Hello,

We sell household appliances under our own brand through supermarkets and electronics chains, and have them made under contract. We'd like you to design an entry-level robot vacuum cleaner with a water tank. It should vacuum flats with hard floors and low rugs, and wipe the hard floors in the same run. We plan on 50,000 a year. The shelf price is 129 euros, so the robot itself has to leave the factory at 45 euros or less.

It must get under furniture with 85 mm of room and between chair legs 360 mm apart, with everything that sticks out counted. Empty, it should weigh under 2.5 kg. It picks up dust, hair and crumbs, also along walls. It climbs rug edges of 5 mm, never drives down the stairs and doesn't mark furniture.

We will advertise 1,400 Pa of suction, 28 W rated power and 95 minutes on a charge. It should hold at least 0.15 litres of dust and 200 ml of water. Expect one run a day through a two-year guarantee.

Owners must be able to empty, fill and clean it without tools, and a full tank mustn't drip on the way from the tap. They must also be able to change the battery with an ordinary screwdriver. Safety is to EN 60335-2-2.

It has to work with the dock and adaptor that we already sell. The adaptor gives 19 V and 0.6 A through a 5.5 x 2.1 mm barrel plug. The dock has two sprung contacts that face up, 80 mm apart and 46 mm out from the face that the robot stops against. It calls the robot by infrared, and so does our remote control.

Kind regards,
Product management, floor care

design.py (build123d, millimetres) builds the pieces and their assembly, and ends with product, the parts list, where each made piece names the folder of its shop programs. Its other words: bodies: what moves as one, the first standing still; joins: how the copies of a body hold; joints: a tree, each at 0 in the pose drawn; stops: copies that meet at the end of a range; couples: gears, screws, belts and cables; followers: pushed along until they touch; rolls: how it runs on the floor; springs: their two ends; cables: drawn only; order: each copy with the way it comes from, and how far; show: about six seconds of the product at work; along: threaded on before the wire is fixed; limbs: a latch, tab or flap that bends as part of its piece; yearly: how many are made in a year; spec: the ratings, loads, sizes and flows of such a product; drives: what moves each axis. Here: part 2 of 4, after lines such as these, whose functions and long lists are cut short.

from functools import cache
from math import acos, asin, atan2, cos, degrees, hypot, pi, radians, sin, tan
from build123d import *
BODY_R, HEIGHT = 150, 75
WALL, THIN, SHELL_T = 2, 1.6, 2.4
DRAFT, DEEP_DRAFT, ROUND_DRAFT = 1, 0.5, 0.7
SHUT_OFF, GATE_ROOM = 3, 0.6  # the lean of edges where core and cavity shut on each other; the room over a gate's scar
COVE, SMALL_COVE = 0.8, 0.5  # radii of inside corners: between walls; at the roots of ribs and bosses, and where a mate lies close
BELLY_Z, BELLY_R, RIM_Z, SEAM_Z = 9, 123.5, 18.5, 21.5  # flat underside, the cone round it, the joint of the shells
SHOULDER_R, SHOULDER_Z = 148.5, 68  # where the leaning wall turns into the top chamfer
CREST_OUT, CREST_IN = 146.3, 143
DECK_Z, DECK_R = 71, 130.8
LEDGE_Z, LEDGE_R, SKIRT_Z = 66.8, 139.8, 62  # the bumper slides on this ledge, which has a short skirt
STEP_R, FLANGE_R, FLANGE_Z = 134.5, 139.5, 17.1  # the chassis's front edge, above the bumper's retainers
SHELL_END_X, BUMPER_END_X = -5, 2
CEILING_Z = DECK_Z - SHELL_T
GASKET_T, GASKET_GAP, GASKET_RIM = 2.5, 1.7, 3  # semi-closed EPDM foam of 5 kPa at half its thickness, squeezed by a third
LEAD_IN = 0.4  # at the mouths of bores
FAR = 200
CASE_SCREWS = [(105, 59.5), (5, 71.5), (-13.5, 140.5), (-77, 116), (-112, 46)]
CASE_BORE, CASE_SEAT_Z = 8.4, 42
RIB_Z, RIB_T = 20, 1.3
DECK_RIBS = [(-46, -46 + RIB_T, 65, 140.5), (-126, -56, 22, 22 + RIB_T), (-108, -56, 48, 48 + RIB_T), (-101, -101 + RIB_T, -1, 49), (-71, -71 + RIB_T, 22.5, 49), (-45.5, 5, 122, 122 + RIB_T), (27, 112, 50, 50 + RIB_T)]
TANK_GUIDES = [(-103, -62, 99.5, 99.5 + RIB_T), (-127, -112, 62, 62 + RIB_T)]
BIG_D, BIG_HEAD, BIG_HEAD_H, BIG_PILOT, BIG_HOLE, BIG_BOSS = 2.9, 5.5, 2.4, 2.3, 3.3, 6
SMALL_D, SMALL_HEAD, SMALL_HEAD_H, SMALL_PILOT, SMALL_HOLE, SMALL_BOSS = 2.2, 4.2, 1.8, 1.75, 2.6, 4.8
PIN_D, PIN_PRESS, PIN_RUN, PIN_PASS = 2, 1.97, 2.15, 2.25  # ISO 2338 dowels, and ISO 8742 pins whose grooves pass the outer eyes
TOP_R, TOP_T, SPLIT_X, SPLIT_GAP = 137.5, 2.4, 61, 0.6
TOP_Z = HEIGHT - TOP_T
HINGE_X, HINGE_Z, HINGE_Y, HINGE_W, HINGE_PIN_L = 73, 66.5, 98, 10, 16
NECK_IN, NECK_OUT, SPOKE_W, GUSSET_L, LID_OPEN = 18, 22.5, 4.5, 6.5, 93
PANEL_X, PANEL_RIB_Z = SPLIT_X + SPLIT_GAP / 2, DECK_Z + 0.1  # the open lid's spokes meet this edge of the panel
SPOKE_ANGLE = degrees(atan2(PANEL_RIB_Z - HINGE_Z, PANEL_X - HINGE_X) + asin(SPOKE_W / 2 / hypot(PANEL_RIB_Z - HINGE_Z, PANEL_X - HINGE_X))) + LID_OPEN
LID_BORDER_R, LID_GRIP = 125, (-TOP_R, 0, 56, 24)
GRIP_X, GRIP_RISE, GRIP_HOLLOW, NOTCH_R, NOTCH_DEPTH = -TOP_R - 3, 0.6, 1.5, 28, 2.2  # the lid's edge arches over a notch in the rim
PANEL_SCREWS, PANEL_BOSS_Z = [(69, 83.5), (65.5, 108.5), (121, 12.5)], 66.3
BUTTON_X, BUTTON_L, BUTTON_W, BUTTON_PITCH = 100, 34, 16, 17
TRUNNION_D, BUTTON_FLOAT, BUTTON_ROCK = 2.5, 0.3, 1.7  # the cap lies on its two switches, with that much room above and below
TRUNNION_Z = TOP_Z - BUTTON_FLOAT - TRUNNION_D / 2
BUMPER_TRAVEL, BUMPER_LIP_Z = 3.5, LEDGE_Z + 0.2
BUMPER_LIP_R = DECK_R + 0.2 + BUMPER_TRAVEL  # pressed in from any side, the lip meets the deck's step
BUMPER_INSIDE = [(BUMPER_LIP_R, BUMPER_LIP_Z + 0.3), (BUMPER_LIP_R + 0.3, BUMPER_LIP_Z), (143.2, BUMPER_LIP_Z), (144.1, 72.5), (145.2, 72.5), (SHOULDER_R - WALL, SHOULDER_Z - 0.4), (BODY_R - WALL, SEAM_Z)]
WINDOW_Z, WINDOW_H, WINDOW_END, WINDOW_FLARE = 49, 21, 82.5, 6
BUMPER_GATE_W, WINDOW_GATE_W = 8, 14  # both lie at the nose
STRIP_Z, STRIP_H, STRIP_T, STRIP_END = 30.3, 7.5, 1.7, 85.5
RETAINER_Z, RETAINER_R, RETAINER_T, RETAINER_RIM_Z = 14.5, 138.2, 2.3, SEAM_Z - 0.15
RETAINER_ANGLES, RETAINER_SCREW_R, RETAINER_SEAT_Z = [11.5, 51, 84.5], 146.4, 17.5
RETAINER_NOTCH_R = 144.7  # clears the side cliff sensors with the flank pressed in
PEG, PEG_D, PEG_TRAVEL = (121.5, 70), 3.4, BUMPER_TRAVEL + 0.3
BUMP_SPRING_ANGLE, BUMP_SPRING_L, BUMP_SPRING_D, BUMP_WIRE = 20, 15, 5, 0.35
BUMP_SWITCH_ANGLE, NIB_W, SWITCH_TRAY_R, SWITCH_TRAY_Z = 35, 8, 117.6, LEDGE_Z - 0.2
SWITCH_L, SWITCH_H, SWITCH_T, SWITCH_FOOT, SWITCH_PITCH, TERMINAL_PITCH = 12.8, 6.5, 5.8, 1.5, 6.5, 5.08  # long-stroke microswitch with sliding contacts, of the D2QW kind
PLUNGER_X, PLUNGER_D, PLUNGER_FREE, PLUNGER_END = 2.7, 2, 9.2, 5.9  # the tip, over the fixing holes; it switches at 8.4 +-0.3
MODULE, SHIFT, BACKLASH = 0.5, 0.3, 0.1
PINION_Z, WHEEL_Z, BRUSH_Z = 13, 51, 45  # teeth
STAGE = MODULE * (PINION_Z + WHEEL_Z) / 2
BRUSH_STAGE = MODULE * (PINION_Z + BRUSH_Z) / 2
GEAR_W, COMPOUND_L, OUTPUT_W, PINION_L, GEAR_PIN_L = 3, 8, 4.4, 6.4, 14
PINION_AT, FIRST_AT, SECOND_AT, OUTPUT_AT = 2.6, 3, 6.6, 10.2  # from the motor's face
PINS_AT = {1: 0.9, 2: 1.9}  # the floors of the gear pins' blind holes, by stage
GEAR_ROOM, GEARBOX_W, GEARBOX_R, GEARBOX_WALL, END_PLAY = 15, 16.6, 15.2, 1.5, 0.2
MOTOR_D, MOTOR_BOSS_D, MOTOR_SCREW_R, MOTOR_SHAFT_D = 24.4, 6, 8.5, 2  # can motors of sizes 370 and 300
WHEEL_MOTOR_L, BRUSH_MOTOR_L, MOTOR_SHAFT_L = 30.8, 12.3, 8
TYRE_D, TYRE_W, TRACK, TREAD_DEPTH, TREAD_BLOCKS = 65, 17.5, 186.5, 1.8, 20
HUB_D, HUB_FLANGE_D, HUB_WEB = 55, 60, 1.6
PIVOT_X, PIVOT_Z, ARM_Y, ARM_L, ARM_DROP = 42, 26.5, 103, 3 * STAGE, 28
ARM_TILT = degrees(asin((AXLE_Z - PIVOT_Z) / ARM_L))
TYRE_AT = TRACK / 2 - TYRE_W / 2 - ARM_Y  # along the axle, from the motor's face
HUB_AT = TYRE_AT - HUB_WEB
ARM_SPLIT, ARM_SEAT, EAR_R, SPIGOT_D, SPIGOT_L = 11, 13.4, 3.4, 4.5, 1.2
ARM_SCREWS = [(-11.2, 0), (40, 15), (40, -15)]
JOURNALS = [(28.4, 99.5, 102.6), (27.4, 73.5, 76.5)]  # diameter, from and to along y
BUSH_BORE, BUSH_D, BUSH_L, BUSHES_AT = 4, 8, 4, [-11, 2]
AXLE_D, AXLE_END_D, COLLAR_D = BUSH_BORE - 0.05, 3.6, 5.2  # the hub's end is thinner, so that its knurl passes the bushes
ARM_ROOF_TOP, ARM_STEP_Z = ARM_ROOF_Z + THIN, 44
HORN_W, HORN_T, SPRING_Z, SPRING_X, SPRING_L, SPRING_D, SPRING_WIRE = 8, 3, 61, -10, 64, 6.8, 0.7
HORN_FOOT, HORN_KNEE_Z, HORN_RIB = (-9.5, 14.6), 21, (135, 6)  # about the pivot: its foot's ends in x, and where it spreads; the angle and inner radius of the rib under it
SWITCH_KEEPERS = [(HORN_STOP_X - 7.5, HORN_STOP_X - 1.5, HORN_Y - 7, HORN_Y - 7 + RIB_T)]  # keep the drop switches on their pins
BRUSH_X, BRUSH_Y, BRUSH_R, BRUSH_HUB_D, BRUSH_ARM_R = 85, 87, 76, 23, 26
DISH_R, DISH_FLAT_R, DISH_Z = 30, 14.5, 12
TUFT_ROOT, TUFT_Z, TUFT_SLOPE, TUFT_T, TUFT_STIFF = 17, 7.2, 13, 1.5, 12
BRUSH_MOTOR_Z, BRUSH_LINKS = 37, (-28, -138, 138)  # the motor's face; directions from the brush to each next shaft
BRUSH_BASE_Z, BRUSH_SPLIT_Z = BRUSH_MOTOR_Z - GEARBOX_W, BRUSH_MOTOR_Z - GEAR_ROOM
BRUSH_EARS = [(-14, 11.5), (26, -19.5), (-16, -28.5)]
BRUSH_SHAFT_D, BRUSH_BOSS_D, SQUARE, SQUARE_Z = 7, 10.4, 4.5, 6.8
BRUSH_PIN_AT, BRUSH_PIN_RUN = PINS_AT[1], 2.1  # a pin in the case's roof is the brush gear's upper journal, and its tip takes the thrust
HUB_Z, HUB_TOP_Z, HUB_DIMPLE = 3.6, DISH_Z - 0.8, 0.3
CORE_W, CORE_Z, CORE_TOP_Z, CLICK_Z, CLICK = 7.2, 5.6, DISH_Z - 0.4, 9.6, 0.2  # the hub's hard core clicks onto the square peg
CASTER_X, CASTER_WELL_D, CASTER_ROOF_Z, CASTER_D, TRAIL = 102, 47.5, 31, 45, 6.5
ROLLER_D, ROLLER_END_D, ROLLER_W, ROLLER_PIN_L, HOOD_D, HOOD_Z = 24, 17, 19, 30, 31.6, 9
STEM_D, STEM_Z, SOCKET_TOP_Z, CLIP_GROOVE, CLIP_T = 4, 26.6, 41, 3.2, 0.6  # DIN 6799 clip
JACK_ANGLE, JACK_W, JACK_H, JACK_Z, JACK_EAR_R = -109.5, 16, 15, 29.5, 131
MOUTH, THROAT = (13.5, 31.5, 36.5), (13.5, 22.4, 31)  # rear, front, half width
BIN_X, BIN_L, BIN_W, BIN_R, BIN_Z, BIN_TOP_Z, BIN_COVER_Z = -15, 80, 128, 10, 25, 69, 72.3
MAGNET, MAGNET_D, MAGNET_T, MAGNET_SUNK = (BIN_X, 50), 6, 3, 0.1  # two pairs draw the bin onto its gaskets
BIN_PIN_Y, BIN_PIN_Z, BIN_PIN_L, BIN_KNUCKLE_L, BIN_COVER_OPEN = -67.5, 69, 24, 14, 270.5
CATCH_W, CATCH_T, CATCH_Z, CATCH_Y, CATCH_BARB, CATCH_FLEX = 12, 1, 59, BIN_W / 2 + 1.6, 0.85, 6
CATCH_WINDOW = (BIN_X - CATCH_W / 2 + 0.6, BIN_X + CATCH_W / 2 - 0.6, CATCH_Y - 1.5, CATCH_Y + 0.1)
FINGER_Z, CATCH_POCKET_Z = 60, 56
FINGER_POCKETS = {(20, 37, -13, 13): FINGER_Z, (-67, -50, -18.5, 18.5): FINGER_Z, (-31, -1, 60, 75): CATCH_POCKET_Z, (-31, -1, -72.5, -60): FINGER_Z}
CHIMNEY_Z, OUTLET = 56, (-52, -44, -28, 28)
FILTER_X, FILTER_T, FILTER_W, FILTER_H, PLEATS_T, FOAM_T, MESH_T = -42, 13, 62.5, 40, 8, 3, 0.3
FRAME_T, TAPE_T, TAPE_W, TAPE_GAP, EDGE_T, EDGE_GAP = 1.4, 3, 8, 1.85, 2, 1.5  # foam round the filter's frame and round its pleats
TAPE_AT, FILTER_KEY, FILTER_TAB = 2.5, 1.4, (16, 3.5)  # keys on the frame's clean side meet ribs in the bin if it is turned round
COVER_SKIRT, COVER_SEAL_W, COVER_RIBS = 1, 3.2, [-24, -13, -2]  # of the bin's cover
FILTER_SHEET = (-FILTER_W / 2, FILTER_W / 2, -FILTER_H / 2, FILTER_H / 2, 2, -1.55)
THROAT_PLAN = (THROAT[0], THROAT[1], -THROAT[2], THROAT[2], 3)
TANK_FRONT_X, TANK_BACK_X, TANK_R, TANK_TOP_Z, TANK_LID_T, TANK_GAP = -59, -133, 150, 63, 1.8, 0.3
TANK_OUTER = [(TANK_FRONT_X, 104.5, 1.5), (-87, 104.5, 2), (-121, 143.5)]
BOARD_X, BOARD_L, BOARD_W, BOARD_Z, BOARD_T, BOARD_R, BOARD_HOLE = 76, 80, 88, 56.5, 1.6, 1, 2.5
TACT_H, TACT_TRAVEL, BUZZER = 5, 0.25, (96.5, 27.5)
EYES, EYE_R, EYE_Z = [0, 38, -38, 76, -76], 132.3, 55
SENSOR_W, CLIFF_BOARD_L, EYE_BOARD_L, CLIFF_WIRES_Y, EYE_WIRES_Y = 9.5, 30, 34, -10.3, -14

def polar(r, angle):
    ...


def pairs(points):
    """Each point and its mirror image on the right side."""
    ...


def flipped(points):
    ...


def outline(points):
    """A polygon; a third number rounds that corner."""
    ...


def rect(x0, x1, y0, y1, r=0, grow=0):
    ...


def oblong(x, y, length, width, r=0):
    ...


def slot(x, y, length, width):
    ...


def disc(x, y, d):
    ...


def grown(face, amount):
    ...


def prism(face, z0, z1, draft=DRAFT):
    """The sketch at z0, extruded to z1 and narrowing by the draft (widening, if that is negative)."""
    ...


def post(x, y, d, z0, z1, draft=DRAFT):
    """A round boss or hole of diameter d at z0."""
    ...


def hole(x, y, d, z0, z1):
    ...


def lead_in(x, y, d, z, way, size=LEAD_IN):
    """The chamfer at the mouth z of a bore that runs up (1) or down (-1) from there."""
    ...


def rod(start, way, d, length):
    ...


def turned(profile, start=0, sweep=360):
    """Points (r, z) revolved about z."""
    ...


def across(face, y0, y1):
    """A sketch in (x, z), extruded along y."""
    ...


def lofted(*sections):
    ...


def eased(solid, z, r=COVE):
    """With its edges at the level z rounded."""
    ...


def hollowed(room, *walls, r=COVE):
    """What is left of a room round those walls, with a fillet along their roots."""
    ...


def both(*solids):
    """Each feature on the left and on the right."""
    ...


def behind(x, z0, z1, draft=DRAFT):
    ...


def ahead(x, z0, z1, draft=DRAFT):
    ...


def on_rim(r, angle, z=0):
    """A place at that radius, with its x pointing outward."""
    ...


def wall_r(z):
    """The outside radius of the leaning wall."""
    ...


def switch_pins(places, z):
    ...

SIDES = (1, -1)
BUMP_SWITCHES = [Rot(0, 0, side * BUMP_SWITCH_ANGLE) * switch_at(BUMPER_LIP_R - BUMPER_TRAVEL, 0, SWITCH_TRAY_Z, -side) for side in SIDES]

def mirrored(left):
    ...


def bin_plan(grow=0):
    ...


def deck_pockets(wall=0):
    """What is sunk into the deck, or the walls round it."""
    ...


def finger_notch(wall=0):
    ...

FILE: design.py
@cache
def shell_room():
    """Everything that is taken from the upper shell from below."""
    rear = turned([(0, 0), (wall_r(0) - SHELL_T, 0), (SHOULDER_R - SHELL_T, SHOULDER_Z - 0.4), (145.1, 72), (144, 72), (142.3, CEILING_Z), (0, CEILING_Z)])
    rear &= behind(SHELL_END_X - WALL + 0.3, 0, HEIGHT, DEEP_DRAFT)
    rear = rear.fillet(SMALL_COVE, rear.faces().sort_by(Axis.X)[-1].edges().filter_by_position(Axis.Z, 1, HEIGHT))  # along the end walls
    front = turned([(0, 0), (LEDGE_R - WALL + 1, 0), (LEDGE_R - WALL, LEDGE_Z - WALL, COVE), (DECK_R - WALL, LEDGE_Z - WALL), (DECK_R - WALL - 0.2, CEILING_Z, COVE), (0, CEILING_Z)], 180)
    flank = [TANK_OUTER[1][:2], TANK_OUTER[2], (-170, TANK_OUTER[2][1])]
    # the notches for the tank and the socket widen toward the seam
    return front.fuse(rear - finger_notch(WALL), ahead(5, 0, SKIRT_Z, SHUT_OFF + 1),
                      prism(grown(outline(flank + flipped(flank)), -0.1), TANK_TOP_Z + 0.5, 0, -SHUT_OFF),
                      on_rim(BODY_R, JACK_ANGLE) * prism(oblong(0, 0, 12, JACK_W + 0.2), SEAM_Z + JACK_H + 0.2, 0, -SHUT_OFF))


def make_upper_shell():
    eyes = [polar(EYE_R, a) for a in EYES]
    with BuildPart() as shell:
        add(turned([(0, SEAM_Z), (BODY_R, SEAM_Z), (SHOULDER_R, SHOULDER_Z, 8), (CREST_OUT, HEIGHT, 1), (CREST_IN, HEIGHT, 0.8), (CREST_IN - 2, DECK_Z, COVE), (0, DECK_Z)]) & behind(SHELL_END_X + 0.2, 0, HEIGHT + 1, DEEP_DRAFT))
        add(turned([(0, SEAM_Z), (LEDGE_R + 0.7, SEAM_Z), (LEDGE_R, LEDGE_Z), (DECK_R + 0.2, LEDGE_Z, SMALL_COVE), (DECK_R, DECK_Z), (0, DECK_Z)], 180))
        fillet(shell.edges(Select.NEW).filter_by_position(Axis.Z, SEAM_Z + 1, SKIRT_Z), COVE)
        # hollowed from below, leaving the bin's well with its pockets, the case screws' bosses, the deck's ribs, and the ribs that guide the tank and keep the drop switches
        well, *walls = deck_pockets(THIN)
        room = hollowed(hollowed(shell_room(), well), *walls[:len(FINGER_POCKETS)], r=SMALL_COVE)
        room = hollowed(room, *[post(x, y, BIG_BOSS - 0.2, CASE_SEAT_Z + WALL, HEIGHT, -DEEP_DRAFT) for x, y in pairs(CASE_SCREWS)], r=SMALL_COVE)
        ribs = [prism(rect(*rib), z, HEIGHT, -DEEP_DRAFT) for plans, z in ((DECK_RIBS, TANK_TOP_Z + 1.5), (TANK_GUIDES, TANK_TOP_Z + 0.3), (SWITCH_KEEPERS, ARM_ROOF_TOP + SWITCH_T + 0.1)) for rib in plans]
        add(room.cut(*both(*ribs)), mode=Mode.SUBTRACT)
        add([*walls[len(FINGER_POCKETS):], *[post(x, y, SMALL_BOSS, EYE_Z, LEDGE_Z - 1, -DEEP_DRAFT) for x, y in eyes],
             *[on_rim(EYE_R - (SENSOR_W + RIB_T) / 2 - 0.15, a) * prism(oblong(0, 0, RIB_T, 10), EYE_Z - BOARD_T, CEILING_Z + 0.5, -DEEP_DRAFT) for a in EYES]])  # a rib keeps each sensor board straight
        add(deck_pockets(), mode=Mode.SUBTRACT)
        add(switch_pins(BUMP_SWITCHES, SWITCH_TRAY_Z))
        # slots for the lid's arms and the button, the finger's way under the lid, holes for the switch leads and the buzzer
        add([*both(prism(rect(HINGE_X - NECK_OUT - GUSSET_L - 1, HINGE_X + 5.5, HINGE_Y - HINGE_W / 2 - 0.4, HINGE_Y + HINGE_W / 2 + 0.4), DECK_Z + 1, 60, DEEP_DRAFT),
                   on_rim(SWITCH_TRAY_R + 2.2, BUMP_SWITCH_ANGLE) * prism(oblong(0, PLUNGER_X, 4, 12), LEDGE_Z + 1, 63, 0)),
             prism(slot(BUTTON_X, 0, BUTTON_L + 1.6, BUTTON_W + 0.6), DECK_Z + 1, CEILING_Z - 1, 0),
             prism(oblong(BUTTON_X, 0, TRUNNION_D + 0.25, BUTTON_W + 7), DECK_Z + 1, TRUNNION_Z - TRUNNION_D / 2 - BUTTON_FLOAT, 0), hole(*BUZZER, 4, CEILING_Z - 1, DECK_Z),
             finger_notch()], mode=Mode.SUBTRACT)
        add([*[post(x, y, BIG_PILOT + 0.1, CASE_SEAT_Z, CEILING_Z, DEEP_DRAFT) for x, y in pairs(CASE_SCREWS)],
             *[post(x, y, SMALL_PILOT + 0.05, EYE_Z, LEDGE_Z - WALL, DEEP_DRAFT) for x, y in eyes],
             *[hole(x, y, SMALL_HOLE, 60, DECK_Z) for x, y in pairs(PANEL_SCREWS)]], mode=Mode.SUBTRACT)
    return shell.part


def top_plate():
    return turned([(0, TOP_Z), (TOP_R, TOP_Z), (TOP_R, HEIGHT, 0.8), (0, HEIGHT)], 90)


def make_front_panel():
    with BuildPart() as panel:
        add(top_plate() & ahead(PANEL_X, 0, FAR, 0))
        add([*[post(x, y, SMALL_BOSS + 0.2, TOP_Z, PANEL_BOSS_Z) for x, y in pairs(PANEL_SCREWS)],
             prism(rect(PANEL_X, PANEL_X + 1.4, -HINGE_Y - 14, HINGE_Y + 14), TOP_Z, PANEL_RIB_Z, 0),
             *both(*[prism(oblong(HINGE_X, HINGE_Y + k * (HINGE_W / 2 + 1.9), 1.6, 2.6), TOP_Z, HINGE_Z + PIN_D / 2 + 0.1) for k in SIDES])])  # these hold the hinge pins down
        add([prism(slot(BUTTON_X, 0, BUTTON_L + 0.7, BUTTON_W + 0.4), TOP_Z, HEIGHT, 0), *[hole(x, y, SMALL_PILOT, 60, TOP_Z) for x, y in pairs(PANEL_SCREWS)]], mode=Mode.SUBTRACT)
    return panel.part

def gooseneck():
    """The lid's left arm. It bends round the panel's edge, and its spoke meets that edge when the lid is open."""
    dz, spoke = TOP_Z - HINGE_Z, SPOKE_ANGLE
    with BuildSketch() as section:
        Circle(NECK_OUT)
        Circle(NECK_IN, mode=Mode.SUBTRACT)
        for r, mode in ((NECK_OUT, Mode.ADD), (NECK_IN, Mode.SUBTRACT)):  # it meets the lid square
            Polygon((0, 0), (0, dz + 0.5), (-r - 0.15, dz + 0.5), (-r, 0), align=None, mode=mode)
        Polygon((0, 0), (0, dz + 0.5), (-40, dz + 0.5), (-40, -40), polar(40, spoke), align=None, mode=Mode.INTERSECT)
        with Locations(polar((NECK_OUT - 1.5) / 2, spoke)):
            Rectangle(NECK_OUT - 1.5, SPOKE_W, rotation=spoke)
        Circle(2.8)
    arm = Plane((HINGE_X, HINGE_Y - HINGE_W / 2 - 0.1, HINGE_Z), x_dir=(1, 0, 0), z_dir=(0, -1, 0)) * prism(section.face(), 0, -HINGE_W - 0.5, 1.5)
    flutes = [Plane((HINGE_X, HINGE_Y + k * 1.7, HINGE_Z), x_dir=(1, 0, 0), z_dir=(0, -1, 0)) * turned([(NECK_OUT - 1.8, -0.5), (NECK_OUT + 1, -0.8), (NECK_OUT + 1, 0.8), (NECK_OUT - 1.8, 0.5)], 200, 75) for k in SIDES]
    root = HINGE_X - NECK_OUT
    gusset = across(outline([(root + 2.5, HINGE_Z), (root + 2.5, TOP_Z + 0.5), (root - GUSSET_L, TOP_Z + 0.5), (root - GUSSET_L, TOP_Z), (root + 0.5, HINGE_Z)]), 0, FAR)
    gussets = [gusset & prism(oblong(0, HINGE_Y + k * 3.4, FAR, 1.3), HEIGHT, HINGE_Z - 1, DEEP_DRAFT) for k in (-1, 0, 1)]
    return (arm & prism(rect(0, FAR, HINGE_Y - HINGE_W / 2, HINGE_Y + HINGE_W / 2 + 0.1), HEIGHT, 0, DEEP_DRAFT)).cut(*flutes).fuse(*gussets)


def grip_dome(top, r):
    return Pos(GRIP_X, 0, top - r) * Rot(0, 90, 0) * Solid.make_sphere(r)


def grip_hollow():
    return grip_dome(TOP_Z + GRIP_HOLLOW, 45)


def make_lid():
    edge = SPLIT_X - SPLIT_GAP / 2
    with BuildPart() as lid:
        add(top_plate())
        add(across(outline([(edge - 1.2, TOP_Z - 0.1), (edge, HEIGHT - 0.4), (edge, HEIGHT + 1), (FAR, HEIGHT + 1), (FAR, TOP_Z - 0.1)]), -FAR, FAR), mode=Mode.SUBTRACT)
        # the finger's arch; a bead round the underside, which stands on the deck round the arch
        add(grip_dome(HEIGHT + GRIP_RISE, 120) & post(0, 0, 2 * TOP_R - 1.8, HEIGHT - 0.5, HEIGHT + 2, 10))
        add(grip_hollow(), mode=Mode.SUBTRACT)
        border = (disc(0, 0, 2 * LID_BORDER_R) & rect(-FAR, edge - 16, -FAR, FAR)) - slot(*LID_GRIP)
        extrude(Pos(0, 0, TOP_Z) * (border.face() - grown(border.face(), -1.2)), 0.4, dir=(0, 0, -1))
        extrude(Pos(0, 0, TOP_Z) * ((grown(slot(*LID_GRIP), 1.2) - slot(*LID_GRIP)) & disc(0, 0, 2 * LID_BORDER_R)), TOP_Z - DECK_Z, dir=(0, 0, -1))
        add(both(gooseneck()))
        add(rod((HINGE_X, -FAR, HINGE_Z), (0, 1, 0), PIN_PRESS, 2 * FAR), mode=Mode.SUBTRACT)
    return lid.part


def make_button():
    top = HEIGHT + 0.2
    with BuildPart() as button:
        add([prism(slot(0, 0, BUTTON_L, BUTTON_W), TRUNNION_Z, top), prism(slot(0, 0, BUTTON_L, BUTTON_W), TRUNNION_Z, CEILING_Z + 0.6)])
        fillet(button.edges().group_by(Axis.Z)[-1], 0.5)
        add(rod((0, -BUTTON_W / 2 - 3, TRUNNION_Z), (0, 1, 0), TRUNNION_D, BUTTON_W + 6))
        add(prism(slot(0, 0, BUTTON_L - 2.8, BUTTON_W - 2.8), CEILING_Z, top - THIN), mode=Mode.SUBTRACT)
        add([post(k * BUTTON_PITCH / 2, 0, 2.6, top - 1, BOARD_Z + BOARD_T + TACT_H) for k in SIDES])  # plungers; the lamps between them shine through the cap
    return button.part


# ---------------------------------------------------------------- bumper

def band(z, h, end, r0, r1, flare=0):
    """A band round the front with round ends, h high at the body's radius."""
    half = lambda r: h / 2 + (r - BODY_R) * tan(radians(flare))
    angle = end - degrees(h / 2 / BODY_R)
    middle = turned([(r0, z - half(r0)), (r1, z - half(r1)), (r1, z + half(r1)), (r0, z + half(r0))], -angle, 2 * angle)
    cap = Solid.revolve(outline([(r0, 0), (r1, 0), (r1, half(r1)), (r0, half(r0))]).rotate(Axis.X, 90), -180, Axis.X)
    return middle.fuse(*both(Rot(0, 0, angle) * Pos(0, 0, z) * cap))


def wall_ring(inside, outside):
    return turned([(wall_r(z) + d, z) for z, d in ((SEAM_Z, inside), (SEAM_Z, outside), (SHOULDER_Z, outside), (SHOULDER_Z, inside))], 180)


def window_opening(play=0):
    return band(WINDOW_Z, WINDOW_H - 2 * play, WINDOW_END - degrees(play / BODY_R), 143, 153, WINDOW_FLARE)


def bumper_room():
    """What lies inside the bumper."""
    ends = prism(oblong(0, 0, 2 * FAR, 2 * (BODY_R - WALL) - 0.2), SEAM_Z - 1, HEIGHT, SHUT_OFF)  # there the inner face leans more
    return turned([(0, BUMPER_INSIDE[0][1]), *BUMPER_INSIDE, (0, SEAM_Z)], 180) & ends


def gate_relief():
    """In the retainers' rim, under the scar of the bumper's gate."""
    return prism(oblong(BODY_R, 0, 8, BUMPER_GATE_W + 1), RETAINER_RIM_Z - GATE_ROOM, SEAM_Z, -45)


def make_bumper():
    lip_z = BUMPER_LIP_Z
    with BuildPart() as bumper:
        add(turned([(BODY_R, SEAM_Z), (SHOULDER_R, SHOULDER_Z, 8), (CREST_OUT, HEIGHT, 1), (CREST_IN, HEIGHT, 0.8), (CREST_IN - 1.5, lip_z + WALL),
                    (BUMPER_LIP_R, lip_z + WALL), (BUMPER_LIP_R, SEAM_Z)], 180))
        add([bumper_room(), behind(BUMPER_END_X, SEAM_Z - 1, HEIGHT + 1, -DEEP_DRAFT)], mode=Mode.SUBTRACT)
        add([window_opening(), band(WINDOW_Z + WINDOW_H / 2, 2 * GATE_ROOM, degrees((WINDOW_GATE_W / 2 + 1) / BODY_R), 145, 153, 1)], mode=Mode.SUBTRACT)  # with room over the window's gate
        # pillars for the retainers' screws stand behind the window; pads for the springs and nibs for the switches
        pillars = [on_rim(RETAINER_SCREW_R, side * a) * prism(oblong(0.3, 0, 5, 4.2, 1), SEAM_Z, 73, -DEEP_DRAFT) for a in RETAINER_ANGLES for side in SIDES]
        inside = turned([(0, SEAM_Z), (BODY_R - 1, SEAM_Z), (SHOULDER_R - 1, SHOULDER_Z), (145.6, 72.8), (0, 72.8)], 180) - (window_opening() & wall_ring(-WALL, 3))
        add([pillar & inside for pillar in pillars])
        nibs = turned([(BUMPER_LIP_R, lip_z + WALL), (BUMPER_LIP_R + 2.2, lip_z + WALL), (BUMPER_LIP_R + 2.1, 72.2), (BUMPER_LIP_R + 0.03, 72.2)], 180)
        add([nibs & on_rim(BUMPER_LIP_R, side * a) * prism(oblong(0, 0, 10, NIB_W), lip_z, HEIGHT) for a in (BUMP_SPRING_ANGLE, BUMP_SWITCH_ANGLE) for side in SIDES])
        add([post(x, y, SMALL_PILOT + 0.05, SEAM_Z, WINDOW_Z - WINDOW_H / 2 - 2.5, DEEP_DRAFT) for x, y in pairs([polar(RETAINER_SCREW_R, a) for a in RETAINER_ANGLES])], mode=Mode.SUBTRACT)
    return bumper.part


def make_window():
    with BuildPart() as window:
        add(window_opening(0.07) & wall_ring(-WALL + 0.07, 0))
    return window.part


def make_strip():
    with BuildPart() as strip:
        add(band(STRIP_Z, STRIP_H, STRIP_END, 148, 153, -15) & wall_ring(0, STRIP_T))
    return strip.part


def make_retainer_left():
    screws = [polar(RETAINER_SCREW_R, a) for a in RETAINER_ANGLES]
    top = RETAINER_Z + RETAINER_T
    with BuildPart() as retainer:
        add(turned([(RETAINER_R, RETAINER_Z), (BODY_R - 0.3, RETAINER_Z, 1), (BODY_R, RETAINER_RIM_Z), (BODY_R - WALL, RETAINER_RIM_Z), (BODY_R - WALL - 0.3, top), (RETAINER_R, top)], 0, 90))
        add(prism(rect(BUMPER_END_X, FAR, 0.1, FAR), SEAM_Z + 1, RETAINER_Z - 1), mode=Mode.INTERSECT)
        add([prism(rect(130, 145, -5, 18.5, 3), RETAINER_Z - 1, top + 1, 0), turned([(130, 10), (RETAINER_NOTCH_R, 10), (RETAINER_NOTCH_R, top + 1), (130, top + 1)], 66, 16.8),
             hole(*polar(126, 46), 31, 10, top + 1), gate_relief()], mode=Mode.SUBTRACT)  # room for the cliff sensors, the brush and the gate's scar
        add([*[post(x, y, 6.2, top - 1, SEAM_Z) for x, y in screws], post(*PEG, PEG_D, top - 1, FLANGE_Z + WALL + 0.6, 0), post(*PEG, PEG_D, FLANGE_Z + WALL + 0.6, FLANGE_Z + WALL + 1.2, 40)])
        add([hole(x, y, d, RETAINER_Z - 1, z) for x, y in screws for d, z in ((SMALL_HEAD + 0.4, RETAINER_SEAT_Z), (SMALL_HOLE, SEAM_Z))], mode=Mode.SUBTRACT)
    return retainer.part


def make_retainer_right():
    return mirrored(make_retainer_left())


# ---------------------------------------------------------------- gears and wheel modules (z: along the axle, from the motor's face)

@cache
def teeth(count, shift):
    """Involute teeth of 20 degrees, one of them on +x."""
    angle, pitch_r = radians(20), MODULE * count / 2
    base, tip, root = pitch_r * cos(angle), pitch_r + MODULE * (0.95 + shift), pitch_r - MODULE * (1.25 - shift)
    involute = lambda a: tan(a) - a
    half = lambda r: degrees((MODULE * (pi / 2 + 2 * shift * tan(angle)) - BACKLASH / 2) / (2 * pitch_r) + involute(angle) - involute(acos(min(base / r, 1))))
    radii, step, edges = (root, (root + tip) / 2, tip), 360 / count, []
    for k in range(count):
        up, down = ([polar(r, k * step + way * half(r)) for r in radii[::-way]] for way in (-1, 1))
        edges += [Edge.make_three_point_arc(*up), Edge.make_line(up[2], down[0]), Edge.make_three_point_arc(*down), Edge.make_line(down[2], polar(root, (k + 1) * step - half(root)))]
    return Face(Wire(edges))


def make_pinion():
    with BuildPart() as pinion:
        extrude(teeth(PINION_Z, SHIFT), PINION_L)
        add([hole(0, 0, MOTOR_SHAFT_D - 0.04, 0, MOTOR_SHAFT_L - PINION_AT), lead_in(0, 0, MOTOR_SHAFT_D, 0, 1)], mode=Mode.SUBTRACT)  # the bore's floor stops it on the shaft's end
    return pinion.part


def make_compound_gear():
    with BuildPart() as gear:
        extrude(teeth(WHEEL_Z, -SHIFT), GEAR_W)
        extrude(teeth(PINION_Z, SHIFT), COMPOUND_L)
        add([turned([(4.5, GEAR_W), (5, 1.8), (10, 1.8), (10.5, GEAR_W)]), hole(0, 0, PIN_RUN, 0, COMPOUND_L), lead_in(0, 0, PIN_RUN, 0, 1, 0.3)], mode=Mode.SUBTRACT)
    return gear.part


def make_axle_gear():
    with BuildPart() as gear:
        extrude(teeth(WHEEL_Z, -SHIFT), OUTPUT_W)
        add([turned([(4.5, OUTPUT_W), (5, 2.2), (9.7, 2.2), (10.2, OUTPUT_W)]), hole(0, 0, AXLE_D - 0.08, 0, OUTPUT_W), lead_in(0, 0, AXLE_D - 0.08, 0, 1, 0.3)], mode=Mode.SUBTRACT)
    return gear.part


def arm_plan():
    return slot(ARM_L / 2, 0, ARM_L + 2 * GEARBOX_R, 2 * GEARBOX_R)


def horn():
    """Drawn in (x, z) of the robot about the pivot: it stands upright when the wheel has dropped. Its foot spreads along the case's wall."""
    lean, top, face = radians(ARM_DROP), SPRING_Z - PIVOT_Z, SPRING_X + SPRING_L - PIVOT_X
    edge = lambda side, z: (z * tan(lean) + side * HORN_W / 2 / cos(lean), z)
    tongue = [(face, top + 2), (face - 5, top + 2), (face - 5, top - 2), (face, top - 2)]
    rear, front = HORN_FOOT
    foot = [edge(-1, HORN_KNEE_Z), (rear, GEARBOX_R - 1), (front, 0), (front, (front - HORN_W / 2 / cos(lean)) / tan(lean))]
    points = [*foot, edge(1, top - 5), (face + 5.5, top + 1), (face + 1.5, top + 3), (face, top + 3), *tongue, (face, (face + HORN_W / 2 / cos(lean)) / tan(lean))]
    return Rot(0, 0, -ARM_TILT) * outline([(-x, z) for x, z in points]), Rot(0, 0, -ARM_TILT) * Pos(0.25 - face, top)


def make_arm_case_left():
    (root_d, root_y, _), (tip_d, tip_y, tip_end) = JOURNALS
    sleeve_end = tip_y - 0.5 - ARM_Y
    plate, eye = horn()
    with BuildPart() as case:
        add([prism(arm_plan(), ARM_SPLIT, 0, ROUND_DRAFT), *[post(x, y, 2 * EAR_R, ARM_SPLIT, 0.6, ROUND_DRAFT) for x, y in ARM_SCREWS[1:]], prism(plate, ARM_SPLIT, ARM_SPLIT - HORN_T, 0)])
        add(eased(prism(grown(arm_plan(), -GEARBOX_WALL), ARM_SPLIT, WALL, ROUND_DRAFT), WALL), mode=Mode.SUBTRACT)
        # the sleeve round the motor is the arm's pivot
        add(turned([(MOTOR_D / 2 + 0.15, 0.5), (root_d / 2, 0.5), (root_d / 2 - 0.06, root_y - 0.5 - ARM_Y), (tip_d / 2, tip_end + 0.5 - ARM_Y), (tip_d / 2 - 0.05, sleeve_end), (MOTOR_D / 2 + 0.48, sleeve_end)]))
        fillet(case.edges(Select.NEW), COVE)
        add(post(ARM_L, 0, BUSH_D + 3.8, 1, BUSHES_AT[0] + 1))
        fillet(case.edges(Select.NEW), COVE)
        add([post(STAGE, 0, 5, 1, FIRST_AT - END_PLAY), post(2 * STAGE, 0, 5, 1, SECOND_AT - END_PLAY), post(ARM_L, 0, BUSH_D + 3.6, 1, BUSHES_AT[1] + BUSH_L - 1)])
        fillet(case.edges(Select.NEW), SMALL_COVE)
        add([post(x, y, SMALL_BOSS + 0.6, ARM_SPLIT, 1, -ROUND_DRAFT) for x, y in ARM_SCREWS])
        add(Rot(0, 0, HORN_RIB[0]) * prism(rect(HORN_RIB[1], GEARBOX_R - 1, -RIB_T / 2, RIB_T / 2), ARM_SPLIT - 0.2, 1, -DEEP_DRAFT))  # ties the horn's foot to the floor
        add([hole(0, 0, MOTOR_BOSS_D + 0.1, -1, 3), *[hole(0, k * MOTOR_SCREW_R, 2.3, -1, 3) for k in SIDES], *[hole(k * STAGE, 0, PIN_PRESS, at, ARM_SPLIT) for k, at in PINS_AT.items()],
             *[post(x, y, SMALL_PILOT + 0.05, ARM_SPLIT, WALL, ROUND_DRAFT) for x, y in ARM_SCREWS], eye * hole(0, 0, 1.5, 0, ARM_SPLIT),
             *[hole(ARM_L, 0, BUSH_D - 0.08, z, z + BUSH_L) for z in BUSHES_AT], post(ARM_L, 0, BUSH_BORE + 2, BUSHES_AT[1], BUSHES_AT[0])], mode=Mode.SUBTRACT)
        # seats for the cover's spigots, and lead-ins for the bushes, the pins and the motor
        add([*[hole(x, y, SPIGOT_D + 0.1, ARM_SPLIT - SPIGOT_L - 0.1, ARM_SPLIT) for x, y in ARM_SCREWS[1:]],
             lead_in(ARM_L, 0, BUSH_D - 0.08, BUSHES_AT[0] + 1, 1), lead_in(ARM_L, 0, BUSH_D - 0.08, BUSHES_AT[1] + BUSH_L - 1, -1),
             lead_in(STAGE, 0, PIN_D, FIRST_AT - END_PLAY, -1, 0.3), lead_in(2 * STAGE, 0, PIN_D, SECOND_AT - END_PLAY, -1, 0.3), lead_in(0, 0, MOTOR_BOSS_D + 0.1, 0, 1, 0.3)], mode=Mode.SUBTRACT)
    return case.part


def make_arm_case_right():
    return mirrored(make_arm_case_left())


def make_arm_cover():
    with BuildPart() as cover:
        add([prism(arm_plan(), ARM_SPLIT, GEARBOX_W, 6), *[post(x, y, 2 * EAR_R, ARM_SPLIT, GEARBOX_W - 0.6) for x, y in ARM_SCREWS[1:]], post(0, 0, 8, GEAR_ROOM, GEARBOX_W + 0.65)])
        add(eased(prism(grown(arm_plan(), -GEARBOX_WALL), ARM_SPLIT, GEAR_ROOM), GEAR_ROOM), mode=Mode.SUBTRACT)
        add([*[post(x, y, 2 * EAR_R - 0.2, ARM_SPLIT, GEAR_ROOM + 0.5, -DRAFT) for x, y in ARM_SCREWS],
             post(STAGE, 0, 5, GEAR_ROOM + 0.5, FIRST_AT + COMPOUND_L + END_PLAY), post(2 * STAGE, 0, 5, GEAR_ROOM + 0.5, SECOND_AT + COMPOUND_L + END_PLAY)])
        for x, y in ARM_SCREWS[1:]:  # two spigots locate it on the case
            add([hole(x, y, SPIGOT_D, ARM_SPLIT - SPIGOT_L + 0.3, ARM_SPLIT), post(x, y, SPIGOT_D, ARM_SPLIT - SPIGOT_L + 0.3, ARM_SPLIT - SPIGOT_L, 45)])
        add([lead_in(STAGE, 0, PIN_D + 0.08, FIRST_AT + COMPOUND_L + END_PLAY, 1), lead_in(2 * STAGE, 0, PIN_D + 0.08, SECOND_AT + COMPOUND_L + END_PLAY, 1, 0.3)], mode=Mode.SUBTRACT)
        add([*[hole(k * STAGE, 0, PIN_D + 0.08, ARM_SPLIT, at + GEAR_PIN_L + 0.1) for k, at in PINS_AT.items()], *[hole(x, y, SMALL_HOLE, ARM_SPLIT - SPIGOT_L, GEARBOX_W) for x, y in ARM_SCREWS],
             *[post(x, y, SMALL_HEAD + 0.3, ARM_SEAT, GEARBOX_W + 1, -DRAFT) for x, y in ARM_SCREWS]], mode=Mode.SUBTRACT)
    return cover.part


def axle_profile():
    r, shoulder, end = AXLE_D / 2, BUSHES_AT[1] + BUSH_L + 0.15, OUTPUT_AT + OUTPUT_W
    thin, step = AXLE_END_D / 2, BUSHES_AT[0] - END_PLAY
    return [(0, HUB_AT), (thin - 0.3, HUB_AT), (thin, HUB_AT + 0.5), (thin, step), (r, step + 0.4), (r, shoulder), (COLLAR_D / 2, shoulder), (COLLAR_D / 2, OUTPUT_AT), (r, OUTPUT_AT), (r, end - 0.5), (r - 0.3, end), (0, end)]


def make_axle():
    with BuildPart() as axle:  # both ends are knurled, for the hub and the gear
        add(turned(axle_profile()))
    return axle.part


def hub_body():
    return post(0, 0, HUB_FLANGE_D, HUB_AT, TYRE_AT, 0).fuse(post(0, 0, HUB_D, TYRE_AT, TYRE_AT + TYRE_W, ROUND_DRAFT))


def make_wheel_hub():
    boss_end = BUSHES_AT[0] - END_PLAY
    with BuildPart() as hub:
        add(hub_body())
        add(eased(post(0, 0, HUB_D - 2 * THIN, TYRE_AT + TYRE_W, TYRE_AT, ROUND_DRAFT), TYRE_AT), mode=Mode.SUBTRACT)
        add([post(0, 0, AXLE_END_D + 4.6, HUB_AT + 1, boss_end), *[Rot(0, 0, a) * prism(rect(3, HUB_D / 2 - 1, -0.6, 0.6), HUB_AT + 1, boss_end - 1.5) for a in range(0, 360, 60)]])
        fillet(hub.edges(Select.NEW), SMALL_COVE)
        add([hole(0, 0, AXLE_END_D - 0.06, HUB_AT, boss_end), lead_in(0, 0, AXLE_END_D - 0.06, boss_end, -1)], mode=Mode.SUBTRACT)
    return hub.part


def make_tyre():
    middle, step = TYRE_AT + TYRE_W / 2, 360 / TREAD_BLOCKS
    with BuildSketch() as tread:
        Circle(TYRE_D / 2)
        with PolarLocations(TYRE_D / 2, TREAD_BLOCKS, start_angle=step / 2):
            Rectangle(2 * TREAD_DEPTH, 3.6, mode=Mode.SUBTRACT)
    with BuildPart() as tyre:  # two rows of blocks, half a pitch apart
        add([prism(tread.face(), middle, TYRE_AT), Rot(0, 0, step / 2) * prism(tread.face(), middle, TYRE_AT + TYRE_W)])
        add(hub_body(), mode=Mode.SUBTRACT)
    return tyre.part


# ---------------------------------------------------------------- side brushes (about the brush's axis, z as in the robot)

def brush_shafts():
    """The brush, the second and first compound gears, and the motor."""
    points = [(0, 0)]
    for distance, angle in zip((BRUSH_STAGE, STAGE, STAGE), BRUSH_LINKS):
        dx, dy = polar(distance, angle)
        points.append((points[-1][0] + dx, points[-1][1] + dy))
    return points


def brush_phases():
    """How each of those is turned, so that the teeth mesh."""
    turns = [0]
    for count, angle in zip((BRUSH_Z, WHEEL_Z, WHEEL_Z), BRUSH_LINKS):
        turns.append(angle + 180 - (180 - (angle - turns[-1]) * count) / PINION_Z)
    return turns


def gearbox_plan(shrink=0, ears=False):
    with BuildSketch() as plan:
        for place, r in zip(brush_shafts(), (13.8, GEARBOX_R, GEARBOX_R, 12.8)):
            with Locations(place):
                Circle(r - shrink)
        for amount in (COVE + shrink, -COVE - shrink):  # rounds the corners between the lobes
            offset(amount=amount)
        if ears:
            for x, y in BRUSH_EARS:
                near = min(brush_shafts(), key=lambda p: hypot(p[0] - x, p[1] - y))
                with Locations((x, y)):
                    Circle(3.5)
                with Locations(((x + near[0]) / 2, (y + near[1]) / 2)):
                    Rectangle(hypot(near[0] - x, near[1] - y), 7, rotation=degrees(atan2(near[1] - y, near[0] - x)))
    return plan.face()


def make_brush_base_left():
    _, second, first, _ = brush_shafts()
    with BuildPart() as base:
        extrude(Pos(0, 0, BRUSH_BASE_Z) * gearbox_plan(ears=True), BRUSH_SPLIT_Z - BRUSH_BASE_Z)
        add([post(0, 0, BRUSH_BOSS_D, BRUSH_SPLIT_Z + END_PLAY, DISH_Z + END_PLAY, DEEP_DRAFT),
             *[post(*p, 5, BRUSH_BASE_Z + 1, BRUSH_MOTOR_Z - at - COMPOUND_L - END_PLAY) for p, at in ((first, FIRST_AT), (second, SECOND_AT))]])
        add([post(0, 0, BRUSH_SHAFT_D + 0.25, BRUSH_SPLIT_Z + END_PLAY, DISH_Z, DEEP_DRAFT), *[hole(x, y, BIG_HOLE, DISH_Z, BRUSH_MOTOR_Z) for x, y in BRUSH_EARS],
             lead_in(0, 0, BRUSH_SHAFT_D + 0.25, BRUSH_SPLIT_Z + END_PLAY, -1)], mode=Mode.SUBTRACT)
        # the first pin is tight in the base too, and keeps the gearbox shut until it is screwed down
        for p, d, at, gear_at in zip((first, second), (PIN_PRESS, PIN_D + 0.08), PINS_AT.values(), (FIRST_AT, SECOND_AT)):
            add([hole(*p, d, BRUSH_MOTOR_Z - at - GEAR_PIN_L - 0.1, BRUSH_MOTOR_Z), lead_in(*p, d, BRUSH_MOTOR_Z - gear_at - COMPOUND_L - END_PLAY, -1, 0.3)], mode=Mode.SUBTRACT)
    return base.part


def make_brush_base_right():
    return mirrored(make_brush_base_left())


def make_brush_case_left():
    _, second, first, motor = brush_shafts()
    roof = BRUSH_MOTOR_Z - WALL
    with BuildPart() as case:
        extrude(Pos(0, 0, BRUSH_SPLIT_Z) * gearbox_plan(ears=True), THIN)
        add(eased(prism(gearbox_plan(0.05), BRUSH_SPLIT_Z + 1, BRUSH_MOTOR_Z, ROUND_DRAFT), BRUSH_MOTOR_Z, COVE + GEARBOX_WALL))
        add(eased(prism(gearbox_plan(GEARBOX_WALL), BRUSH_SPLIT_Z, roof, ROUND_DRAFT), roof), mode=Mode.SUBTRACT)
        for p, end, at in ((first, FIRST_AT - END_PLAY, PINS_AT[1]), (second, SECOND_AT - END_PLAY, PINS_AT[2]), ((0, 0), SECOND_AT - 0.6, BRUSH_PIN_AT)):  # a boss for each pin
            add(post(*p, 5, roof + 1, BRUSH_MOTOR_Z - end))
            fillet(case.edges(Select.NEW), SMALL_COVE)
            add([hole(*p, PIN_PRESS, BRUSH_SPLIT_Z, BRUSH_MOTOR_Z - at), lead_in(*p, PIN_D, BRUSH_MOTOR_Z - end, 1, 0.3)], mode=Mode.SUBTRACT)
        add([*[hole(x, y, BIG_HOLE, BRUSH_SPLIT_Z, BRUSH_SPLIT_Z + THIN) for x, y in BRUSH_EARS],
             hole(*motor, MOTOR_BOSS_D + 0.1, roof, BRUSH_MOTOR_Z),
             *[Pos(*motor) * Rot(0, 0, BRUSH_LINKS[2]) * hole(0, k * MOTOR_SCREW_R, 2.3, roof, BRUSH_MOTOR_Z) for k in SIDES]], mode=Mode.SUBTRACT)
    return case.part


def make_brush_case_right():
    return mirrored(make_brush_case_left())


def click_beads(d, depth):
    """Across two flats of the square peg, reaching so deep into them."""
    return [rod((k * (SQUARE / 2 + d / 2 - depth), -SQUARE / 2, CLICK_Z), (0, 1, 0), d, SQUARE) for k in SIDES]


def make_brush_gear():
    top, thrust = BRUSH_MOTOR_Z - OUTPUT_AT, BRUSH_MOTOR_Z - BRUSH_PIN_AT - GEAR_PIN_L - END_PLAY
    with BuildPart() as gear:
        extrude(Pos(0, 0, top - OUTPUT_W) * teeth(BRUSH_Z, -SHIFT), OUTPUT_W)
        add([post(0, 0, BRUSH_SHAFT_D, top - OUTPUT_W, DISH_Z, DEEP_DRAFT), prism(oblong(0, 0, SQUARE, SQUARE, 0.5), DISH_Z, SQUARE_Z, DEEP_DRAFT)])
        add([turned([(3.4, top), (3.8, top - 2.2), (8.3, top - 2.2), (8.7, top)]), hole(0, 0, BRUSH_PIN_RUN, thrust, top), lead_in(0, 0, BRUSH_PIN_RUN, top, -1, 0.3),
             post(0, 0, 2.2, SQUARE_Z, thrust - WALL, DEEP_DRAFT), *click_beads(1.4, CLICK + 0.03)], mode=Mode.SUBTRACT)
    return gear.part


BRUSH_ARMS = [Rot(0, 0, a) for a in (0, 120, 240)]
TUFTS = [arm * Pos(TUFT_ROOT, 0, TUFT_Z) * Rot(0, TUFT_SLOPE, 0) for arm in BRUSH_ARMS]


def tuft_plan():
    return outline([(0, -1.9), (16, -1.9), (BRUSH_R - TUFT_ROOT, -3.8), (BRUSH_R - TUFT_ROOT, 3.8), (16, 1.9), (0, 1.9)])


def make_bristle_tuft():
    """Moulded in straight, and drawn as the floor bends it flat."""
    slope, length = radians(TUFT_SLOPE), BRUSH_R - TUFT_ROOT
    root, along, up = Vector(TUFT_ROOT, TUFT_Z), Vector(cos(slope), -sin(slope)), lambda angle: Vector(sin(angle), cos(angle))
    knee = root + along * TUFT_STIFF
    bend = (knee.Y - TUFT_T / 2) / (1 - cos(slope))
    centre = knee + up(slope) * bend
    with BuildSketch() as side:
        with BuildLine():
            ends = []
            for k in (TUFT_T / 2, -TUFT_T / 2):
                arc = [centre - up(angle) * (bend - k) for angle in (slope, slope / 2, 0)]
                ends.append((root + up(slope) * k, Vector(BRUSH_R, arc[2].Y)))
                Line(ends[-1][0], arc[0])
                ThreePointArc(*arc)
                Line(arc[2], ends[-1][1])
            for end in zip(*ends):
                Line(*end)
        make_face()
    with BuildPart() as tuft:
        add(across(side.face(), -5, 5) & prism(Pos(TUFT_ROOT - 0.3, 0) * tuft_plan(), -1, DISH_Z, 0))
        add([prism(Pos(TUFT_ROOT, 0) * outline([(22, y * 0.55), (length + 1, y - 0.3), (length + 1, y + 0.3)]), -1, DISH_Z, 0) for y in (-2.4, -0.8, 0.8, 2.4)], mode=Mode.SUBTRACT)
    return tuft.part


def core_body():
    return prism(oblong(0, 0, CORE_W, CORE_W, 1.2), CORE_TOP_Z, CORE_Z)


def make_brush_core():
    socket = oblong(0, 0, SQUARE - 0.04, SQUARE - 0.04, 0.5)
    with BuildPart() as core:
        add(core_body())
        add([prism(socket, DISH_Z, SQUARE_Z, DEEP_DRAFT), lofted((grown(socket, LEAD_IN), CORE_TOP_Z), (grown(socket, -0.1), CORE_TOP_Z - LEAD_IN - 0.1))], mode=Mode.SUBTRACT)
        add([bead & prism(oblong(0, 0, CORE_W, 3), CORE_Z, CORE_TOP_Z, 0) for bead in click_beads(1, CLICK)])
    return core.part


def make_brush_hub():
    """Soft, on a hard core. Its underside is a cone that rides up a sill."""
    r, arm = BRUSH_HUB_D / 2, rect(-7.5, BRUSH_ARM_R - TUFT_ROOT, -3, 3)
    with BuildPart() as hub:
        add(turned([(0, HUB_Z + HUB_DIMPLE), (1.5, HUB_Z + HUB_DIMPLE), (1.8, HUB_Z), (3.5, HUB_Z, 3), (r - 0.1, 8.3, 0.8), (r, 9.1), (r - 0.1, HUB_TOP_Z), (0, HUB_TOP_Z)], 60))
        add([place * prism(arm, 0, z, 10) for place in TUFTS for z in (-1.9, 1.9)])
        add([turned([(6, DISH_Z), (6.3, 7.6), (8.7, 9), (9, DISH_Z)]), core_body(), *[place * prism(tuft_plan(), -TUFT_T / 2, TUFT_T / 2, 0) for place in TUFTS]], mode=Mode.SUBTRACT)
    return hub.part


# ---------------------------------------------------------------- caster (about its stem)

def roller_room(wall=0):
    roof = ROLLER_D + 0.7 + wall
    return eased(prism(oblong(-TRAIL, 0, ROLLER_D + 1.6 + 2 * wall, ROLLER_W + 0.8 + 2 * wall, 4.5 + wall), HOOD_Z + wall - 1, roof, DEEP_DRAFT), roof, COVE + wall)

def make_caster_cup():
    rim_z, top = 21, CASTER_ROOF_Z - 3
    with BuildPart() as cup:
        add(lofted((disc(-TRAIL, 0, HOOD_D - 0.6), HOOD_Z), (disc(-TRAIL, 0, HOOD_D), 15), (disc(0, 0, CASTER_D), rim_z), (disc(0, 0, CASTER_D + 0.3), top)))
        knee = [(disc(-0.8, 0, CASTER_D - 4.6), rim_z + 0.2), (disc(-0.2, 0, CASTER_D - 3.4), rim_z + 1), (disc(0, 0, CASTER_D - 2.9), rim_z + 2)]  # inside, the cone turns into the rim by steps
        add(lofted((disc(-TRAIL, 0, HOOD_D - 3), 14.6), (disc(-TRAIL, 0, HOOD_D - 2.8), 16), *knee, (disc(0, 0, CASTER_D - 2.6), top + 1))
            .cut(roller_room(1.4), prism(rect(-CASTER_D, -TRAIL, -9, 9), HOOD_Z, ROLLER_D + 2.1)), mode=Mode.SUBTRACT)
        add(post(0, 0, STEM_D + 4.4, ROLLER_D + 1, CASTER_ROOF_Z - 0.1))
        fillet(cup.edges(Select.NEW), COVE)
        # the stem is pressed down onto a shoulder
        add([hole(0, 0, STEM_D - 0.08, STEM_Z - 1, CASTER_ROOF_Z), hole(0, 0, 2, ROLLER_D, STEM_Z), lead_in(0, 0, STEM_D - 0.08, CASTER_ROOF_Z - 0.1, -1, 0.3)], mode=Mode.SUBTRACT)
        add([roller_room(), rod((-TRAIL, -FAR / 8, ROLLER_D / 2), (0, 1, 0), PIN_PASS, FAR / 4)], mode=Mode.SUBTRACT)
    return cup.part


def make_roller():
    half = ROLLER_W / 2
    with BuildPart() as roller:
        with BuildSketch(Plane.XZ):
            with BuildLine():
                ThreePointArc((ROLLER_END_D / 2, -half), (ROLLER_D / 2, 0), (ROLLER_END_D / 2, half))
                Polyline((ROLLER_END_D / 2, half), (PIN_PASS / 2, half), (PIN_PRESS / 2, half - 0.5), (PIN_PRESS / 2, 0.5 - half), (PIN_PASS / 2, -half), (ROLLER_END_D / 2, -half))
            make_face()
        revolve(axis=Axis.Z)
        add([turned([(2.8, k * half), (3, k * 0.9), (7.1, k * 0.9), (7.3, k * half)]) for k in SIDES], mode=Mode.SUBTRACT)
    return roller.part


STEM_GROOVE = (SOCKET_TOP_Z + 0.1, SOCKET_TOP_Z + 0.15 + CLIP_T)
STEM_TOP_Z = SOCKET_TOP_Z + 2.5


def stem_profile():
    r = STEM_D / 2
    return [(0, STEM_Z - 1), (r - 0.3, STEM_Z - 1), (r, STEM_Z - 0.5), (r, STEM_TOP_Z - 0.5), (r - 0.3, STEM_TOP_Z), (0, STEM_TOP_Z)]


def make_caster_stem():
    r, (low, high) = STEM_D / 2, STEM_GROOVE
    with BuildPart() as stem:  # knurled at its foot
        add(turned(stem_profile()))
        add(turned([(CLIP_GROOVE / 2, low), (r + 1, low), (r + 1, high), (CLIP_GROOVE / 2, high)]), mode=Mode.SUBTRACT)
    return stem.part


# ---------------------------------------------------------------- dust bin and air path

def throat_plan(grow=0):
    return rect(*THROAT_PLAN, grow)


def bin_knuckle(x0, x1, z_root):
    """A hinge eye on the bin's right side, tied to the wall."""
    eye = rod((x0, BIN_PIN_Y, BIN_PIN_Z), (1, 0, 0), 4.6, x1 - x0)
    return eye.fuse(prism(rect(x0, x1, BIN_PIN_Y, -BIN_W / 2 + 1), *z_root, 0))


def make_bin():
    floor, frame_x = BIN_Z + WALL, FILTER_X + FILTER_T
    rear, side = BIN_X - BIN_L / 2, FILTER_W / 2 + TAPE_GAP
    lip = FILTER_W / 2 - 2.6
    with BuildPart() as tub:
        add(prism(bin_plan(), BIN_TOP_Z, BIN_Z, DEEP_DRAFT))
        # hinge eyes, grips at the front and rear, and the catch for the cover
        add([bin_knuckle(x, x + 4.7, (BIN_PIN_Z - 2.2, BIN_PIN_Z)) for x in (BIN_X - BIN_PIN_L / 2, BIN_X + BIN_PIN_L / 2 - 4.7)])
        add([prism(rect(rear - 5, rear + 1, -16, 16, 1), BIN_TOP_Z - WALL, BIN_TOP_Z, 0), prism(rect(rear + BIN_L - 1, rear + BIN_L + 4, -11, 11, 1), BIN_TOP_Z - WALL, BIN_TOP_Z, 0)])
        fillet(tub.edges(Select.NEW).filter_by_position(Axis.Z, BIN_Z, BIN_TOP_Z - 0.5), SMALL_COVE)
        add(prism(rect(BIN_X - CATCH_W / 2, BIN_X + CATCH_W / 2, BIN_W / 2 - 1, CATCH_Y - 0.1), BIN_TOP_Z, CATCH_Z, DEEP_DRAFT))
        add(eased(prism(bin_plan(-WALL), BIN_TOP_Z, floor, DEEP_DRAFT), floor), mode=Mode.SUBTRACT)
        # the chimney keeps the dust in; two walls with slots hold the filter ahead of the outlet; the magnets sit in the floor
        add([prism(rect(THROAT[0] - THIN, rear + BIN_L - 1, -THROAT[2] - THIN, THROAT[2] + THIN, 1), floor - 0.5, CHIMNEY_Z, DEEP_DRAFT),
             *both(prism(outline([(rear + 1, side), (FILTER_X - 2.1, side, COVE), (FILTER_X - 2.1, lip), (FILTER_X - 0.1, lip), (FILTER_X - 0.1, side, COVE),
                                  (frame_x - 2, side, COVE), (frame_x - 2, side - FILTER_KEY), (frame_x + 0.1, side - FILTER_KEY, COVE), (frame_x + 0.1, lip), (frame_x + 2.1, lip), (frame_x + 2.1, side + WALL), (rear + 1, side + WALL)]), floor - 0.5, BIN_TOP_Z, DEEP_DRAFT),
                   post(*MAGNET, MAGNET_D + 3, floor - 0.5, BIN_Z + MAGNET_SUNK + MAGNET_T + 1.4))])
        fillet(tub.edges(Select.NEW).filter_by_position(Axis.Z, BIN_Z, BIN_TOP_Z - 0.5), SMALL_COVE)
        add([prism(throat_plan(), BIN_Z - 1, CHIMNEY_Z + 1, -DEEP_DRAFT), prism(rect(*OUTLET, 2), BIN_Z - 1, floor + 1, 0), rod((-FAR / 2, BIN_PIN_Y, BIN_PIN_Z), (1, 0, 0), PIN_PASS, FAR),
             *both(hole(*MAGNET, MAGNET_D + 0.1, BIN_Z, BIN_Z + MAGNET_SUNK + MAGNET_T))], mode=Mode.SUBTRACT)
    return tub.part


def make_bin_cover():
    roof, front = BIN_TOP_Z + GASKET_GAP, BIN_X + BIN_L / 2
    grip = lambda grow: rect(front - 20.5, front - 6.2, -22, 22, 2, grow)
    with BuildPart() as cover:
        add(prism(bin_plan(), BIN_TOP_Z, BIN_COVER_Z))
        add(prism(bin_plan(-COVER_SKIRT), BIN_TOP_Z, roof), mode=Mode.SUBTRACT)
        # hinge eye, thumb tab on the left, the grip's recess, and ribs
        add([bin_knuckle(BIN_X - BIN_KNUCKLE_L / 2, BIN_X + BIN_KNUCKLE_L / 2, (BIN_TOP_Z, BIN_PIN_Z + 2.3)),
             prism(oblong(BIN_X, BIN_W / 2 + 3.3, 22, 8.4, 2), BIN_TOP_Z, BIN_TOP_Z + WALL, 0)])
        add([eased(prism(grip(THIN), roof + 0.5, BIN_TOP_Z - 5), BIN_TOP_Z - 5, COVE + THIN), *[prism(oblong(x, 0, 1.2, BIN_W - 12), roof + 0.5, BIN_TOP_Z - 4) for x in COVER_RIBS]])
        fillet(cover.edges(Select.NEW), SMALL_COVE)
        # the catch, with a window over its barb: ramped to shut, square to hold, and pulled outward by its tip to open
        catch = [(CATCH_Y + 0.08, BIN_TOP_Z + 0.5), (CATCH_Y, CATCH_Z - 0.05), (CATCH_Y - CATCH_BARB, CATCH_Z - 0.05), (CATCH_Y - CATCH_BARB, CATCH_Z - 0.55), (CATCH_Y + 0.1, CATCH_Z - 2.4),
                 (CATCH_Y + CATCH_T, CATCH_Z - 2.4), (CATCH_Y + CATCH_T + 0.1, BIN_TOP_Z + 0.5)]
        add((Pos(BIN_X - CATCH_W, 0, 0) * Solid.extrude(Plane.YZ * outline(catch), (2 * CATCH_W, 0, 0))) & prism(oblong(BIN_X, 0, CATCH_W - 2, FAR), BIN_COVER_Z, CATCH_POCKET_Z))
        add(prism(rect(*CATCH_WINDOW), BIN_TOP_Z, BIN_COVER_Z, 0), mode=Mode.SUBTRACT)
        add([eased(prism(grip(0), BIN_COVER_Z, BIN_TOP_Z - 5 + THIN), BIN_TOP_Z - 5 + THIN), rod((-FAR / 2, BIN_PIN_Y, BIN_PIN_Z), (1, 0, 0), PIN_PRESS, FAR)], mode=Mode.SUBTRACT)
    return cover.part


def filter_plan(shrink=0):
    return oblong(0, 0, FILTER_W - 2 * shrink, FILTER_H - 2 * shrink, 0.6 - min(shrink, 0.1))


def make_filter_frame():
    with BuildPart() as frame:  # z = 0 is its clean side; the grid faces the dust
        add(prism(filter_plan(), 0, FILTER_T, DEEP_DRAFT))
        # keys down both sides, and a tab to pull it by
        add([prism(oblong(0, 0, FILTER_W + 2 * FILTER_KEY, FILTER_H - 6), 0, FRAME_T, 0), prism(oblong(0, FILTER_H / 2 - 2.2, FILTER_TAB[0], FRAME_T), FILTER_T - 0.5, FILTER_T + FILTER_TAB[1])])
        add(prism(filter_plan(FRAME_T), 0, PLEATS_T + FOAM_T + MESH_T, DEEP_DRAFT), mode=Mode.SUBTRACT)
        with BuildSketch():
            with GridLocations(14.2, 17.5, 4, 2):
                RectangleRounded(12.6, 15.9, 1)
        extrude(amount=FILTER_T, mode=Mode.SUBTRACT)
    return frame.part


def make_filter_tape():
    with BuildPart() as tape:  # down one side of the frame, along its foot and up the other
        extrude(filter_plan(-TAPE_T) & rect(-FAR, FAR, -FAR, FILTER_H / 2), TAPE_W, dir=(0, 0, 1))
        add(prism(filter_plan(), -TAPE_AT, FILTER_T, DEEP_DRAFT).fuse(prism(oblong(0, FILTER_H / 2, FILTER_W - 0.3, 3), -1, FILTER_T, 0)), mode=Mode.SUBTRACT)
    return tape.part


def make_fine_filter():
    pleats, w = 14, FILTER_W - 9.2
    with BuildPart() as cartridge:
        extrude(filter_plan(FRAME_T + EDGE_GAP), PLEATS_T, dir=(0, 0, 1))
        add([across(outline([(x - 1.6, z), (x + 1.6, z), (x, abs(z - PLEATS_T + 1))]), -FILTER_H / 2 + 3.7, FILTER_H / 2 - 3.7)
             for z, shift in ((0, 0.25), (PLEATS_T, 0.75)) for x in [(k + shift) * w / pleats - w / 2 for k in range(pleats)]], mode=Mode.SUBTRACT)
    return cartridge.part


def make_filter_edge():
    with BuildPart() as edge:
        extrude(filter_plan(FRAME_T + EDGE_GAP - EDGE_T) - filter_plan(FRAME_T + EDGE_GAP), PLEATS_T, dir=(0, 0, 1))
    return edge.part


def make_filter_sheet(thickness):
    with BuildPart() as sheet:
        extrude(rect(*FILTER_SHEET), thickness)
    return sheet.part


def make_filter_foam():
    return make_filter_sheet(FOAM_T)
